Subject: Size 63 logic valve for our press manifolds

Hello,

We build manifolds for large hydraulic presses and need our own two-way logic cartridge valve: a slip-in insert with no housing, which a pilot line opens and shuts. We would use about 2,000 a year.

It must drop into the ISO 7368 size 63 cavity. That has a 120 H7 upper bore to 130 mm deep, then a 90 H7 bore to 155 mm (+0.1/0), each with a lead-in at its mouth. Port A is 63 mm across, in the floor. Port B is 63 mm across, in the side, centred 95 mm deep. Our bolted cover is flat underneath, except for a central recess 50 mm across and 7 mm deep. Pilot port X enters through it.

Working pressure is 420 bar at any port, and X can be at 420 bar with A and B at tank. Please plan for two million full-pressure cycles. The oil is mineral, at -20 to +80 °C.

At 2,000 L/min from A to B we can accept a 5 bar loss. With X vented, the valve should start to open at 0.3 to 0.6 bar from A, and at no more than 8 bar from B. It must close by itself when flow stops. Shut, it should pass practically nothing between A and B. Leakage between X and B must stay below 2 L/min at full pressure.

Fitters work inside the press frame, so the cartridge should weigh no more than 7.5 kg. With the cover off, everything must come out from above with simple pullers.

This is a mid-priced product: cost matters, but a stopped press costs more. Our precision machining shop will make it. Its mill has a rotary that only indexes, so it cannot turn during a cut, and there is no budget for moulds.

Regards,
Manifold purchasing

# The design

## What 420 bar does in this cavity

The cavity fixes the outside: 120 and 90 mm bores, 155 mm deep. Heights below are from the nose face, which stands on the cavity floor. 420 bar is 42 N/mm².

The worst case is X at 420 bar with A and B at tank. Pilot oil then pushes down on the moving part and on the top of the fixed sleeve. With A at 420 bar and X vented, the moving part is driven up against the cover instead. Pressure can cross the nose seal either way.

## Shutting off A from B

| Choice | Option | Result at the brief's limits |
|---|---|---|
| Shut-off | Sliding spool, 75 mm, 10 mm overlap | Leaks about 1.4 L/min at 0.04 mm play, even centred: loses |
| | **Poppet on a hard conical seat** | Closes along a full circle |
| Area for B to lift | None | Never opens from B: loses |
| | Half the seat area | Throat shrinks to about 50 mm; estimated loss 4.8 bar with the side holes, and almost nothing left for the turn in the flow: loses |
| | **7% of the seat area** | Opens from B at 6.8 bar before seal friction, and keeps a 61 mm throat |
| Stroke | 15 mm | Uncovers about 700 mm² of side holes; about 20 bar loss: loses |
| | **23 mm** | Uncovers about 2,125 mm²; about 2.2 bar |
| 32 mm side holes | Four | About 6 bar with the throat: loses |
| | Seven | About 1 mm of web at the inner wall before its edges are broken: loses |
| | **Six** | Webs about 6 mm wide at the inner wall |

The losses use Δp = ρ/2 × (Q/0.7A)², with oil at 870 kg/m³. Only the part of each hole below the raised poppet's closed face is counted.

## Areas and spring

The guide is 75 mm and the seat circle 72.5 mm. That gives 4,128 mm² for A, 290 mm² for B and 4,418 mm² for X.

The spring has 3.8 mm wire, 47 mm outside diameter and six active coils, for a rate of 4.4 N/mm. It is 154 mm long free and 114 mm under the cover, so it presses with 40 × 4.4 = 176 N. The poppet adds about 22 N when the valve stands upright. Before the skirt seal's friction, that gives:

- From A: 198 / 4,128 = 0.48 bar. Hung upside down it is 0.37 bar.
- From B: 198 / 290 = 6.8 bar. With this spring, a seat circle above 72.9 mm would exceed the 8 bar limit.

Fully open, the spring is 91 mm long and presses with 277 N. Wire stress is 8FD/(πd³) × 1.12 = about 620 N/mm². Its eight coils go solid at about 30 mm, so the cover stops the poppet long before that.

## Seat and poppet

The seat is a 90° cone, with its sealing circle 31 mm up and 4.5 mm below the side holes. The poppet carries a 2 mm land a quarter of a degree flatter, so contact starts at the outer edge and spreads inwards under load.

With X alone at 420 bar, the closing force is 42 × 4,418 = 186 kN. On the 45° land that is 262 kN over 447 mm², or 590 N/mm², which calls for hardened steel on both sides.

The poppet is a cup, open upwards. Its 50 mm pocket guides the spring and saves 1.3 kg; a solid poppet would bring the cartridge to about 7.7 kg. The floor is 21 mm thick. As a supported plate under 420 bar it sees about 155 N/mm². At full stroke the rim meets the flat cover outside the recess.

## The long guide

Full pressure at B squeezes the sleeve and may take up to 0.02 mm of play. A fit of 0.02 to 0.04 mm could therefore stick at its tightest, so poppet and sleeve have 0.04 to 0.06 mm. X alone at 420 bar swells the skirt by about 0.024 mm instead, which this play also covers.

Left open, that play would leak too much pilot oil. When shut, 62 mm of skirt lies in the guide, or 52 mm of land without the rim chamfer and the grooves. At 0.06 mm play, 420 bar and 28 mPa·s, a centred poppet would leak πdh³Δp/(12µL) = 0.9 L/min. The sleeve swells under pilot pressure, which would raise the estimate to about 3.3 L/min.

So a low-friction seal, a PTFE ring on an O-ring, sits in a groove near the top of the skirt. The O-ring is squeezed by about 0.3 mm. With the poppet against one side, the gap on the other is at most 0.06 + 0.03 = 0.09 mm, so the ring stays on the bore. Oil from B fills the guide below the seal and props the sleeve against the squeeze from outside. The seal stays in the guide over the whole stroke.

Four half-round grooves even out the pressure round the skirt. A short 74.7 mm pilot land leads the skirt into the bore.

## Webs between the side holes

The holes sit 51.5 mm up, below the centre of port B, so the guide can start at 70 mm. Outside the holes, the sleeve's 100 mm band leaves 10 mm all round for oil on its way to port B; the 95 mm waist above it leaves 12.5 mm.

Pilot oil inside the top seal presses the sleeve down with 42 × π/4 × (114² − 75²) = 243 kN. The webs have 957 mm², so they carry 254 N/mm² on average. The holes' inner edges, where the stress peaks, get a 0.4 mm chamfer.

## Three seals against the cavity

The nose and collar grooves are 4.4 mm deep from the cavity wall. They squeeze a 5.3 mm cord by 17% and are 70% full. The nose has a backup ring on each side of its O-ring. The collar sees pressure only from below, so it has one, above.

On top, a 5 mm rectangular seal lies in a 4 mm step and is squeezed by 20%. A 4.2 mm ring backs it outside, and the cover still pinches that ring in a cavity 0.1 mm deeper.

## Materials and processes at 2,000 a year

| Piece | Material | Process | What it asks of the shape |
|---|---|---|---|
| Sleeve | 20MnCr5, case-hardened | Turned from hollow bar; holes drilled and bored on the indexing rotary; ground, honed | Round, evenly spaced holes; a relief between seat and guide where the wheel runs out |
| Poppet | 20MnCr5, case-hardened | Turned from bar, ground | Guide and seating edge ground in one holding; thick walls under the case |
| Closing spring | Spring steel | Cold coiled, ends ground, phosphated | Closed ends, guided by the pocket |
| Top backup ring | PTFE | Turned from tube | Plain rectangular section |
| Nose backup rings (2), collar backup ring | Polyester elastomer | Bought | Uncut; must stretch over the lands |
| Two O-rings, top seal | NBR | Bought | Standard cord for the O-rings, a lathe-cut top seal; no mould to pay for |
| Skirt seal | PTFE ring on an NBR O-ring | Bought | A groove 4.2 mm wide and 5.5 mm deep, close to the rim it is stretched over |

Case-hardening gives a 60 HRC seat and guide over a tougher core, which suits the notched webs better than steel hardened right through.

## Putting it together

1. Stretch the skirt seal's O-ring, then its PTFE ring, over the poppet's rim into the groove, and press the ring back to size.
2. Bring poppet and sleeve together, the poppet's closed end entering from the top of the sleeve.
3. Push the collar backup ring, then its O-ring, up from the nose end. The 30° cone under the collar spreads them.
4. Fit the upper nose backup ring, the O-ring and the lower backup ring.
5. Stand the spring in the poppet's pocket.
6. At installation, lay the top backup ring and top seal on the step, then draw the cover down.

For service, the spring lifts out. A puller hooks into the 55 mm groove in the pocket to draw the poppet, and the sleeve is then pulled by its side holes.

## Check against the brief

| Target | Verdict |
|---|---|
| ISO 7368 size 63 cavity | Met: lands 119.95 and 89.95 mm, at most 119.97 and 89.97 mm with their js7 tolerance, in bores of at least 120 and 90 mm; length 154.95 mm in a depth of at least 155 mm |
| 420 bar | To be tested: webs 254 N/mm² mean, but see the nose groove below |
| Two million cycles | Not shown: fatigue at the side holes' lower edge and the nose groove has to be worked out, then pulse-tested |
| 5 bar at 2,000 L/min | To be tested; holes and throat add up to about 3.3 bar |
| 0.3 to 0.6 bar from A | To be tested: 0.37 to 0.48 bar before the skirt seal's friction, by mounting position; upright, 50 N of friction would take it to 0.6 bar |
| 8 bar at most from B | To be tested: 6.8 bar before the same friction, and 34 N of it would take it to 8 bar |
| Closes by itself | To be tested: at least 154 N on the seat before seal friction, even upside down, and full pressure at B leaves the tightest pair 0.04 − 0.02 = 0.02 mm of play |
| Tight between A and B | To be tested |
| X to B below 2 L/min | To be tested: the skirt seal closes the gap all round, with 0.3 mm of squeeze against a gap of 0.09 mm at most |
| 7.5 kg | Met: 6.3 kg |
| Out from above | Met: the pocket's groove gives a hook a 2.5 mm ledge, the 32 mm side holes take the sleeve's puller, and no rigid piece is wider than the 120 mm bore |
| -20 to +80 °C | To be tested on the seals |
| Mid price | Not costed: machining, hardening, spring and seals have still to be priced at 2,000 a year |

Weak spots:

- **Guide play.** Full pressure at B may take half the play of the tightest pair. That pair must be tested for sticking, since a valve stuck open can let a press ram sink. If it sticks, the play must grow.
- **Skirt seal.** Its friction has yet to be measured, and 34 N would use up the whole margin when opening from B. It slides 46 mm a cycle, or 92 km in two million cycles. So the valve must pass its opening, closing and leakage tests before release, with a new seal and with a worn one. Too much drag would call for less squeeze on its O-ring, or a smaller seat circle if only the opening from B fails.
- **Lower edge of the side holes.** Tension there is estimated at 585 N/mm² with X alone under pressure. This edge limits fatigue life. Its strength over two million cycles has to be worked out before release, and the 0.4 mm chamfer replaced by a larger, rounded edge if it falls short. It also needs a pulse test.
- **Root of the nose groove.** Local compressive stress is estimated at 1,050 N/mm² in the same case, above the core's yield of about 700. The hard case has to carry it, so the case depth must be settled by calculation first: the stress has to drop below 700 N/mm² before the core begins. Failing that, the 0.8 mm root radius must grow. The pulse test must cover this groove too.

design.py (build123d, millimetres) builds the pieces and their assembly, and ends with product, the parts list, where each made piece names the folder of its shop programs. Its other words: bodies: what moves as one, the first standing still; joins: how the copies of a body hold; joints: a tree, each at 0 in the pose drawn; holds_by: the pair that keeps a setting, or hand, or load; stops: copies that meet at the end of a range; order: each copy with the way it comes from, and how far; show: about six seconds of the product at work; beside: lies by the product; part_of: the larger machine; yearly: how many are made in a year; spec: the ratings, loads, sizes and flows of such a product; tolerances: datums, sizes and fits that matter, by piece.

FILE: design.py
"""Two-way logic cartridge valve, size 63, 7% annulus, as delivered: standing on its nose, the top seal pair beside it."""
from math import cos, hypot, radians, sin, tan

from build123d import *


# Cavity and cover, ISO 7368 size 63
UPPER_BORE, LOWER_BORE, CAVITY_DEPTH = 120, 90, 155
CAVITY_PLAY = 0.05  # f7 lands in H7 bores, and end play under the cover
COVER_RECESS = 7  # takes the spring's upper end
STROKE = 23
TAPER = tan(radians(30))
LEAD_IN = tan(radians(15))

# Sleeve outside; heights are from the nose face
COLLAR_D, NOSE_D = UPPER_BORE - CAVITY_PLAY, LOWER_BORE - CAVITY_PLAY
LENGTH = CAVITY_DEPTH - CAVITY_PLAY
NOSE_LEAD, NOSE_TOP, NECK_D = 5.5, 21.5, 89
BAND_D, BAND_FOOT, BAND_TOP = 100, 33.5, 69.5
WAIST_D, BLEND = 95, 5
COLLAR_FOOT, COLLAR_TOP = 131, 151
BOSS_D, BOSS_R, EDGE = 99.5, 0.5, 0.3
PORTS, PORT_D, PORT_Z = 6, 32, 51.5  # evenly spaced
PORT_EDGE = 0.4  # chamfer on the inner edges, where the stress peaks
NECK_FOOT = NOSE_TOP + (NOSE_D - NECK_D) / 2 / TAPER
NECK_TOP = BAND_FOOT - (BAND_D - NECK_D) / 2 / TAPER
WAIST_FOOT = BAND_TOP + (BAND_D - WAIST_D) / 2 / TAPER
WAIST_TOP = COLLAR_FOOT - (COLLAR_D - WAIST_D) / 2 / TAPER

# Sleeve inside
GUIDE_D, GUIDE_LEAD = 75, 4
MOUTH_D, MOUTH_DEPTH, THROAT_D = 63, 4, 61  # the mouth matches port A of ISO 7368
SEAT_D, SEAT_Z = 72.5, 31  # sealing circle on a 45 degree cone that ends below the ports
GALLERY_D = 76  # relief behind the ports; the webs, 957 mm2, carry 243 kN of pilot thrust at 420 bar
GALLERY_R, GUIDE_FOOT = 2, 70
SEAT_FOOT = SEAT_Z - (SEAT_D - THROAT_D) / 2
GALLERY_FOOT = SEAT_Z + (GALLERY_D - SEAT_D) / 2
GALLERY_TOP = GUIDE_FOOT - (GALLERY_D - GUIDE_D) / 2 / TAPER

# Seals, and their grooves to ISO 3601-2
CORD, SEAL_ROOM, BACKUP_T = 5.3, 7.2, 1.8
ROOT_R, LIP, BACKUP_EDGE = 0.8, 0.2, 0.5  # root radius, chamfer on the lips, broken edges of a backup ring's bore
GROOVE_DEPTH = 4.4  # the cavity wall squeezes the cord by 17%
NOSE_ROOT, COLLAR_ROOT = LOWER_BORE - 2 * GROOVE_DEPTH, UPPER_BORE - 2 * GROOVE_DEPTH
NOSE_GROOVE_Z, NOSE_GROOVE_W = 7, SEAL_ROOM + 2 * BACKUP_T
COLLAR_GROOVE_Z, COLLAR_GROOVE_W = 135, SEAL_ROOM + BACKUP_T
TOP_SEAL_BORE, TOP_SEAL_D, TOP_SEAL_T = 107, 114, 5  # on the step, the cover squeezes it by 20%
TOP_BACKUP_NIP = 0.2  # the cover pinches it in the deepest cavity too
TOP_BACKUP_T = CAVITY_DEPTH - COLLAR_TOP + TOP_BACKUP_NIP
TOP_PAIR_AT = (70, -88, 0)

# Poppet; heights are from its closed face
GUIDE_PLAY = 0.05  # full pressure at B takes up to 0.02 of it
GUIDE_BAND = [-0.005, 0.005]  # on bore and skirt, for 0.04 to 0.06 of play
POPPET_D = GUIDE_D - GUIDE_PLAY
TIP_H = 4  # cone under the seating edge, flatter than the seat
LAND_W, LAND_ANGLE = 2, radians(44.75)  # touches at the seating edge, and bears all across at full pressure
LAND_D, LAND_FOOT = SEAT_D - 2 * LAND_W * cos(LAND_ANGLE), TIP_H - LAND_W * sin(LAND_ANGLE)
TIP_D = LAND_D - 2 * LAND_FOOT / TAPER
POPPET_Z = SEAT_Z - TIP_H
POPPET_L = CAVITY_DEPTH - STROKE - POPPET_Z
PILOT_D, PILOT_FOOT, PILOT_TOP = 74.7, 8, 12  # too short to wedge, it leads the skirt squarely into the guide
RELIEF_D, RELIEF_FOOT, RELIEF_TOP, SKIRT_FOOT = 73.5, 13, 22, 23
BALANCE_AT, BALANCE_W = range(53, 84, 10), 1  # half-round pressure-balancing grooves
SKIRT_ROOT, SKIRT_SEAL_Z, SKIRT_SEAL_W = GUIDE_D - 11, 93, 4.2  # groove of the skirt seal, which stays in the guide at full stroke
POCKET_D, FLOOR, POCKET_R = 50, 21, 1.2
PULLER_D, PULLER_TOP, PULLER_FOOT = 55, 90, 84  # groove in the pocket for a hook or inside puller
PULLER_RAMP = PULLER_FOOT - (PULLER_D - POCKET_D) / 2 / TAPER
POCKET_MOUTH, POCKET_LEAD, RIM_CHAMFER = 56, 6, 1
SPOT_D, SPOT_DEPTH, SPOT_RADIUS, SPOT_ANGLE = 2.5, 2, 32, 60  # hole in the rim

# Closing spring, 4.4 N/mm, standing free. Under the cover it presses with 176 N shut and 277 N (620 N/mm2) open:
# with the poppet's weight, the valve cracks at 0.48 bar from A to B, before seal friction.
WIRE, SPRING_D, SPRING_FREE = 3.8, 47, 154
COILS = 6  # active
SPRING_Z, SPRING_TURN = POPPET_Z + FLOOR, 60
SPRING_RATE = 81500 * WIRE ** 4 / (8 * (SPRING_D - WIRE) ** 3 * COILS)
SPRING_UNDER_COVER = CAVITY_DEPTH + COVER_RECESS - SPRING_Z


def ring_section(bore, outside, height, z=0):
    """The corners of a ring's half section."""
    return [(bore / 2, z), (outside / 2, z), (outside / 2, z + height), (bore / 2, z + height)]


def corners(sketch, d):
    """The corners of a half section that lie on diameter d, from the lowest up."""
    return sketch.vertices().filter_by(lambda v: abs(2 * v.X - d) < 0.001).sort_by(Axis.Y)


def make_sleeve():
    with BuildPart() as sleeve:
        with BuildSketch(Plane.XZ) as outside:
            Polygon((0, 0), (NOSE_D / 2 - NOSE_LEAD * LEAD_IN, 0), (NOSE_D / 2, NOSE_LEAD), (NOSE_D / 2, NOSE_TOP),
                    (NECK_D / 2, NECK_FOOT), (NECK_D / 2, NECK_TOP), (BAND_D / 2, BAND_FOOT), (BAND_D / 2, BAND_TOP),
                    (WAIST_D / 2, WAIST_FOOT), (WAIST_D / 2, WAIST_TOP), (COLLAR_D / 2, COLLAR_FOOT), (COLLAR_D / 2, COLLAR_TOP),
                    (BOSS_D / 2, COLLAR_TOP), (BOSS_D / 2, LENGTH), (0, LENGTH), align=None)
            fillet(corners(outside, WAIST_D), BLEND)
            chamfer([corners(outside, d)[-1] for d in (COLLAR_D, BOSS_D)], EDGE)
            Polygon(ring_section(NOSE_ROOT, LOWER_BORE, NOSE_GROOVE_W, NOSE_GROOVE_Z), align=None, mode=Mode.SUBTRACT)
            Polygon(ring_section(COLLAR_ROOT, UPPER_BORE, COLLAR_GROOVE_W, COLLAR_GROOVE_Z), align=None, mode=Mode.SUBTRACT)
            fillet(corners(outside, NOSE_ROOT) + corners(outside, COLLAR_ROOT), ROOT_R)
            chamfer(corners(outside, NOSE_D)[1:3] + corners(outside, COLLAR_D)[1:3], LIP)
            fillet(corners(outside, BOSS_D)[0], BOSS_R)
        revolve(axis=Axis.Z)
        with BuildSketch(Plane.XZ) as bore:  # mouth, throat, seat, gallery, guide
            Polygon((0, 0), (MOUTH_D / 2, 0), (THROAT_D / 2, MOUTH_DEPTH), (THROAT_D / 2, SEAT_FOOT),
                    (GALLERY_D / 2, GALLERY_FOOT), (GALLERY_D / 2, GALLERY_TOP), (GUIDE_D / 2, GUIDE_FOOT),
                    (GUIDE_D / 2, LENGTH - GUIDE_LEAD), (GUIDE_D / 2 + GUIDE_LEAD * LEAD_IN, LENGTH), (0, LENGTH), align=None)
            fillet(corners(bore, GALLERY_D), GALLERY_R)
        revolve(axis=Axis.Z, mode=Mode.SUBTRACT)
        with Locations((0, 0, PORT_Z)), PolarLocations(BAND_D / 2, PORTS):  # port B
            Cylinder(PORT_D / 2, BAND_D - THROAT_D, rotation=(0, 90, 0), mode=Mode.SUBTRACT)
        inner = sleeve.edges(Select.NEW).filter_by(lambda e: 2 * hypot(e.center().X, e.center().Y) < GALLERY_D + PORT_EDGE)
        chamfer(inner, PORT_EDGE)
    return sleeve.part


def make_poppet():
    with BuildPart() as poppet:
        with BuildSketch(Plane.XZ) as outside:
            Polygon((0, 0), (TIP_D / 2, 0), (LAND_D / 2, LAND_FOOT), (SEAT_D / 2, TIP_H), (PILOT_D / 2, PILOT_FOOT),
                    (PILOT_D / 2, PILOT_TOP), (RELIEF_D / 2, RELIEF_FOOT), (RELIEF_D / 2, RELIEF_TOP),
                    (POPPET_D / 2, SKIRT_FOOT), (POPPET_D / 2, POPPET_L), (0, POPPET_L), align=None)
            chamfer(corners(outside, POPPET_D)[-1], RIM_CHAMFER)
            Polygon(ring_section(SKIRT_ROOT, GUIDE_D, SKIRT_SEAL_W, SKIRT_SEAL_Z), align=None, mode=Mode.SUBTRACT)
            fillet(corners(outside, SKIRT_ROOT), ROOT_R)
            chamfer(corners(outside, POPPET_D)[1:3], LIP)
            with Locations([(POPPET_D / 2, z) for z in BALANCE_AT]):
                Circle(BALANCE_W / 2, mode=Mode.SUBTRACT)
        revolve(axis=Axis.Z)
        with BuildSketch(Plane.XZ) as pocket:
            Polygon((0, FLOOR), (POCKET_D / 2, FLOOR), (POCKET_D / 2, PULLER_RAMP), (PULLER_D / 2, PULLER_FOOT),
                    (PULLER_D / 2, PULLER_TOP), (POCKET_D / 2, PULLER_TOP), (POCKET_D / 2, POPPET_L - POCKET_LEAD),
                    (POCKET_MOUTH / 2, POPPET_L), (0, POPPET_L), align=None)
            fillet(corners(pocket, POCKET_D)[0], POCKET_R)
            fillet(corners(pocket, PULLER_D), ROOT_R)
            chamfer(corners(pocket, POCKET_D)[-2], EDGE)
        revolve(axis=Axis.Z, mode=Mode.SUBTRACT)
        with Locations((0, 0, POPPET_L)), PolarLocations(SPOT_RADIUS, 1, SPOT_ANGLE):
            Hole(SPOT_D / 2, SPOT_DEPTH)
    return poppet.part


def make_skirt_seal():
    """The PTFE ring and the O-ring under it as one, pressed to the guide."""
    with BuildPart() as seal:
        with BuildSketch(Plane.XZ) as section:
            Polygon(ring_section(SKIRT_ROOT, GUIDE_D, SKIRT_SEAL_W), align=None)
            chamfer(corners(section, SKIRT_ROOT), ROOT_R)
        revolve(axis=Axis.Z)
    return seal.part


def make_closing_spring():
    with BuildPart() as spring:
        with BuildSketch():
            Circle(SPRING_D / 2)
            Circle(SPRING_D / 2 - WIRE, mode=Mode.SUBTRACT)
        extrude(amount=SPRING_FREE)
    return spring.part


def backup_ring(bore, outside):
    """Uncut, and the same either way up."""
    with BuildPart() as ring:
        with BuildSketch(Plane.XZ) as section:
            Polygon(ring_section(bore, outside, BACKUP_T), align=None)
            chamfer(corners(section, bore), BACKUP_EDGE)
        revolve(axis=Axis.Z)
    return ring.part


def make_nose_backup_ring():
    return backup_ring(NOSE_ROOT, LOWER_BORE)


def make_collar_backup_ring():
    return backup_ring(COLLAR_ROOT, UPPER_BORE)


def make_top_backup_ring():
    """The same either way up. Pressure lays it against the cavity's lead-in, which wedges it to the cover."""
    with BuildPart() as ring:
        with BuildSketch(Plane.XZ):
            Polygon(ring_section(TOP_SEAL_D, COLLAR_D, TOP_BACKUP_T), align=None)
        revolve(axis=Axis.Z)
    return ring.part


def make_top_seal():
    with BuildPart() as seal:
        with BuildSketch(Plane.XZ) as section:
            Polygon(ring_section(TOP_SEAL_BORE, TOP_SEAL_D, TOP_SEAL_T), align=None)
            fillet(section.vertices(), EDGE)
        revolve(axis=Axis.Z)
    return seal.part


def make_o_ring(root):
    """Stretched onto the root of its groove."""
    with BuildPart() as seal:
        Torus((root + CORD) / 2, CORD / 2)
    return seal.part


if __name__ == "__main__":
    assembly = Compound(children=[
        Location((0, 0, 0)) * make_sleeve(),  # Sleeve-1
        Location((0, 0, POPPET_Z)) * make_poppet(),  # Poppet-1
        Location((0, 0, POPPET_Z + SKIRT_SEAL_Z)) * make_skirt_seal(),  # Skirt seal-1
        Location((0, 0, SPRING_Z), (0, 0, SPRING_TURN)) * make_closing_spring(),  # Closing spring-1
        Location((0, 0, NOSE_GROOVE_Z)) * make_nose_backup_ring(),  # Nose backup ring-1
        Location((0, 0, NOSE_GROOVE_Z + BACKUP_T + SEAL_ROOM)) * make_nose_backup_ring(),  # Nose backup ring-2
        Location((0, 0, NOSE_GROOVE_Z + NOSE_GROOVE_W / 2)) * make_o_ring(NOSE_ROOT),  # Nose O-ring-1
        Location((0, 0, COLLAR_GROOVE_Z + SEAL_ROOM)) * make_collar_backup_ring(),  # Collar backup ring-1
        Location((0, 0, COLLAR_GROOVE_Z + SEAL_ROOM - CORD / 2)) * make_o_ring(COLLAR_ROOT),  # Collar O-ring-1
        Location(TOP_PAIR_AT) * make_top_seal(),  # Top seal-1
        Location(TOP_PAIR_AT) * make_top_backup_ring(),  # Top backup ring-1
    ])

product = {
    "name": "Two-way logic cartridge valve, size 63",
    "yearly": 2000,
    "part_of": "hydraulic manifold with its control cover",
    "pieces": {
        # Bare steel, dark from hardening; its ground outer faces are bright
        "Sleeve": {"folder": "sleeve", "material": "case-hardening steel 20MnCr5", "finish": "#8a8078 steel", "inside": "steel"},
        "Poppet": {"folder": "poppet", "material": "case-hardening steel 20MnCr5", "finish": "steel"},
        "Closing spring": {"folder": "closing_spring", "material": "spring steel", "finish": "blackened steel"},
        "Skirt seal": {"bought": "piston seal 75 x 64 x 4.2, black PTFE ring on an NBR O-ring", "material": "rubber NBR",
                       "finish": "black rubber", "grams": 7},
        "Nose backup ring": {"bought": "backup ring, uncut, 81.2 x 90 x 1.8, polyester elastomer 55 Shore D", "material": "TPE",
                             "finish": "#4a8cc4 plastic", "grams": 2.5},
        "Collar backup ring": {"bought": "backup ring, uncut, 111.2 x 120 x 1.8, polyester elastomer 55 Shore D", "material": "TPE",
                               "finish": "#4a8cc4 plastic", "grams": 3.4},
        "Top backup ring": {"folder": "top_backup_ring", "material": "PTFE", "finish": "#d3dce4 plastic"},
        "Nose O-ring": {"bought": "ORING 80x5.3", "material": "rubber NBR", "finish": "black rubber"},
        "Collar O-ring": {"bought": "ORING 109x5.3", "material": "rubber NBR", "finish": "black rubber"},
        "Top seal": {"bought": "lathe-cut sealing ring 107 x 114 x 5, NBR 90", "material": "rubber NBR", "finish": "black rubber", "grams": 8},
    },
    # With no cover on, the spring rides on the poppet. Installed, its upper end stays in the cover's recess
    # and the stroke shortens it from 114 to 91 mm (176 to 277 N)
    "bodies": {"sleeve": ["Sleeve-1"], "poppet": ["Poppet-1", "Skirt seal-1", "Closing spring-1"]},
    # Oil pressure lifts the poppet. The seat is its lower stop; the upper one is the cover, without which it lifts out
    "joints": [{"name": "lift", "type": "slide", "on": "sleeve", "moves": "poppet", "at": [0, 0, SEAT_Z], "axis": [0, 0, 1],
                "range": [0, STROKE], "holds_by": "load"}],
    "stops": [{"joint": "lift", "at": 0, "between": ["Poppet-1", "Sleeve-1"]}],
    "joins": [["Closing spring-1", "Poppet-1", "rests"]],  # it stands loose in the pocket
    "spec": {
        "grams": 6300,
        "mates": [["Sleeve-1", "ISO 7368 size 63 cartridge"]],
        "loads": [{"in": "Sleeve-1", "bar": 420}, {"in": "Poppet-1", "bar": 420}],
        "work": [{"drive": "lift", "by": "fluid", "out": "lift", "travel": STROKE}],
        "flows": [{"of": "mineral oil", "bar": 420, "in": [0, 0, MOUTH_DEPTH], "out": [WAIST_D / 2, 0, PORT_Z],
                   "open": {"lift": STROKE}, "shut": {"lift": 0}}],
    },
    "tolerances": {
        "Sleeve": {"datums": [[MOUTH_D / 2 + 1, 0, 0]], "features": [
            {"at": [GUIDE_D / 2, 0, WAIST_TOP], "size": GUIDE_BAND},
            # Lands, length and seal step, which fit the cavity and its cover
            *({"at": [NOSE_D / 2, 0, z], "size": "js7"} for z in (NOSE_LEAD + 1, NOSE_TOP - 1)),
            *({"at": [COLLAR_D / 2, 0, z], "size": "js7"} for z in (COLLAR_FOOT + 1, COLLAR_TOP - 1)),
            {"at": [BOSS_D / 2 - 1, 0, LENGTH], "place": CAVITY_PLAY},
            {"at": [TOP_SEAL_BORE / 2, 0, COLLAR_TOP], "place": CAVITY_PLAY},
            # Groove roots, which stay as hardened
            {"at": [NOSE_ROOT / 2, 0, NOSE_GROOVE_Z + NOSE_GROOVE_W / 2], "size": "js10", "ra": 1.6},
            {"at": [COLLAR_ROOT / 2, 0, COLLAR_GROOVE_Z + COLLAR_GROOVE_W / 2], "size": "js10", "ra": 1.6}]},
        "Poppet": {"datums": [[0, 0, SKIRT_FOOT]],
                   "features": [
                       *({"at": [POPPET_D / 2, 0, z + BALANCE_W], "size": GUIDE_BAND}
                         for z in (SKIRT_FOOT, *BALANCE_AT, SKIRT_SEAL_Z + SKIRT_SEAL_W)),
                       {"at": [SKIRT_ROOT / 2, 0, SKIRT_SEAL_Z + SKIRT_SEAL_W / 2], "size": "js10", "ra": 1.6}]},
    },
    "beside": ["Top seal-1", "Top backup ring-1"],  # laid on the step round the boss at installation
    "order": [
        {"put": ["Poppet-1"]},
        {"put": ["Skirt seal-1"], "from": [0, 0, 1], "travel": 20},  # stretched over the rim, while the skirt is still free
        {"put": ["Sleeve-1"], "from": [0, 0, -1], "travel": 135},
        {"put": ["Collar backup ring-1"], "from": [0, 0, -1], "travel": 150},  # the cone under the collar spreads these two
        {"put": ["Collar O-ring-1"], "from": [0, 0, -1], "travel": 150},
        {"put": ["Nose backup ring-2"], "from": [0, 0, -1], "travel": 25},
        {"put": ["Nose O-ring-1"], "from": [0, 0, -1], "travel": 25},
        {"put": ["Nose backup ring-1"], "from": [0, 0, -1], "travel": 25},
        {"put": ["Closing spring-1"], "from": [0, 0, 1], "travel": 115},
        {"put": ["Top backup ring-1"], "from": [0, 0, 1], "travel": 10},
        {"put": ["Top seal-1"], "from": [0, 0, 1], "travel": 10},
    ],
    "show": [{"move": {"lift": STROKE}, "seconds": 2}, {"move": {"lift": 0}, "seconds": 1}] * 2,
}
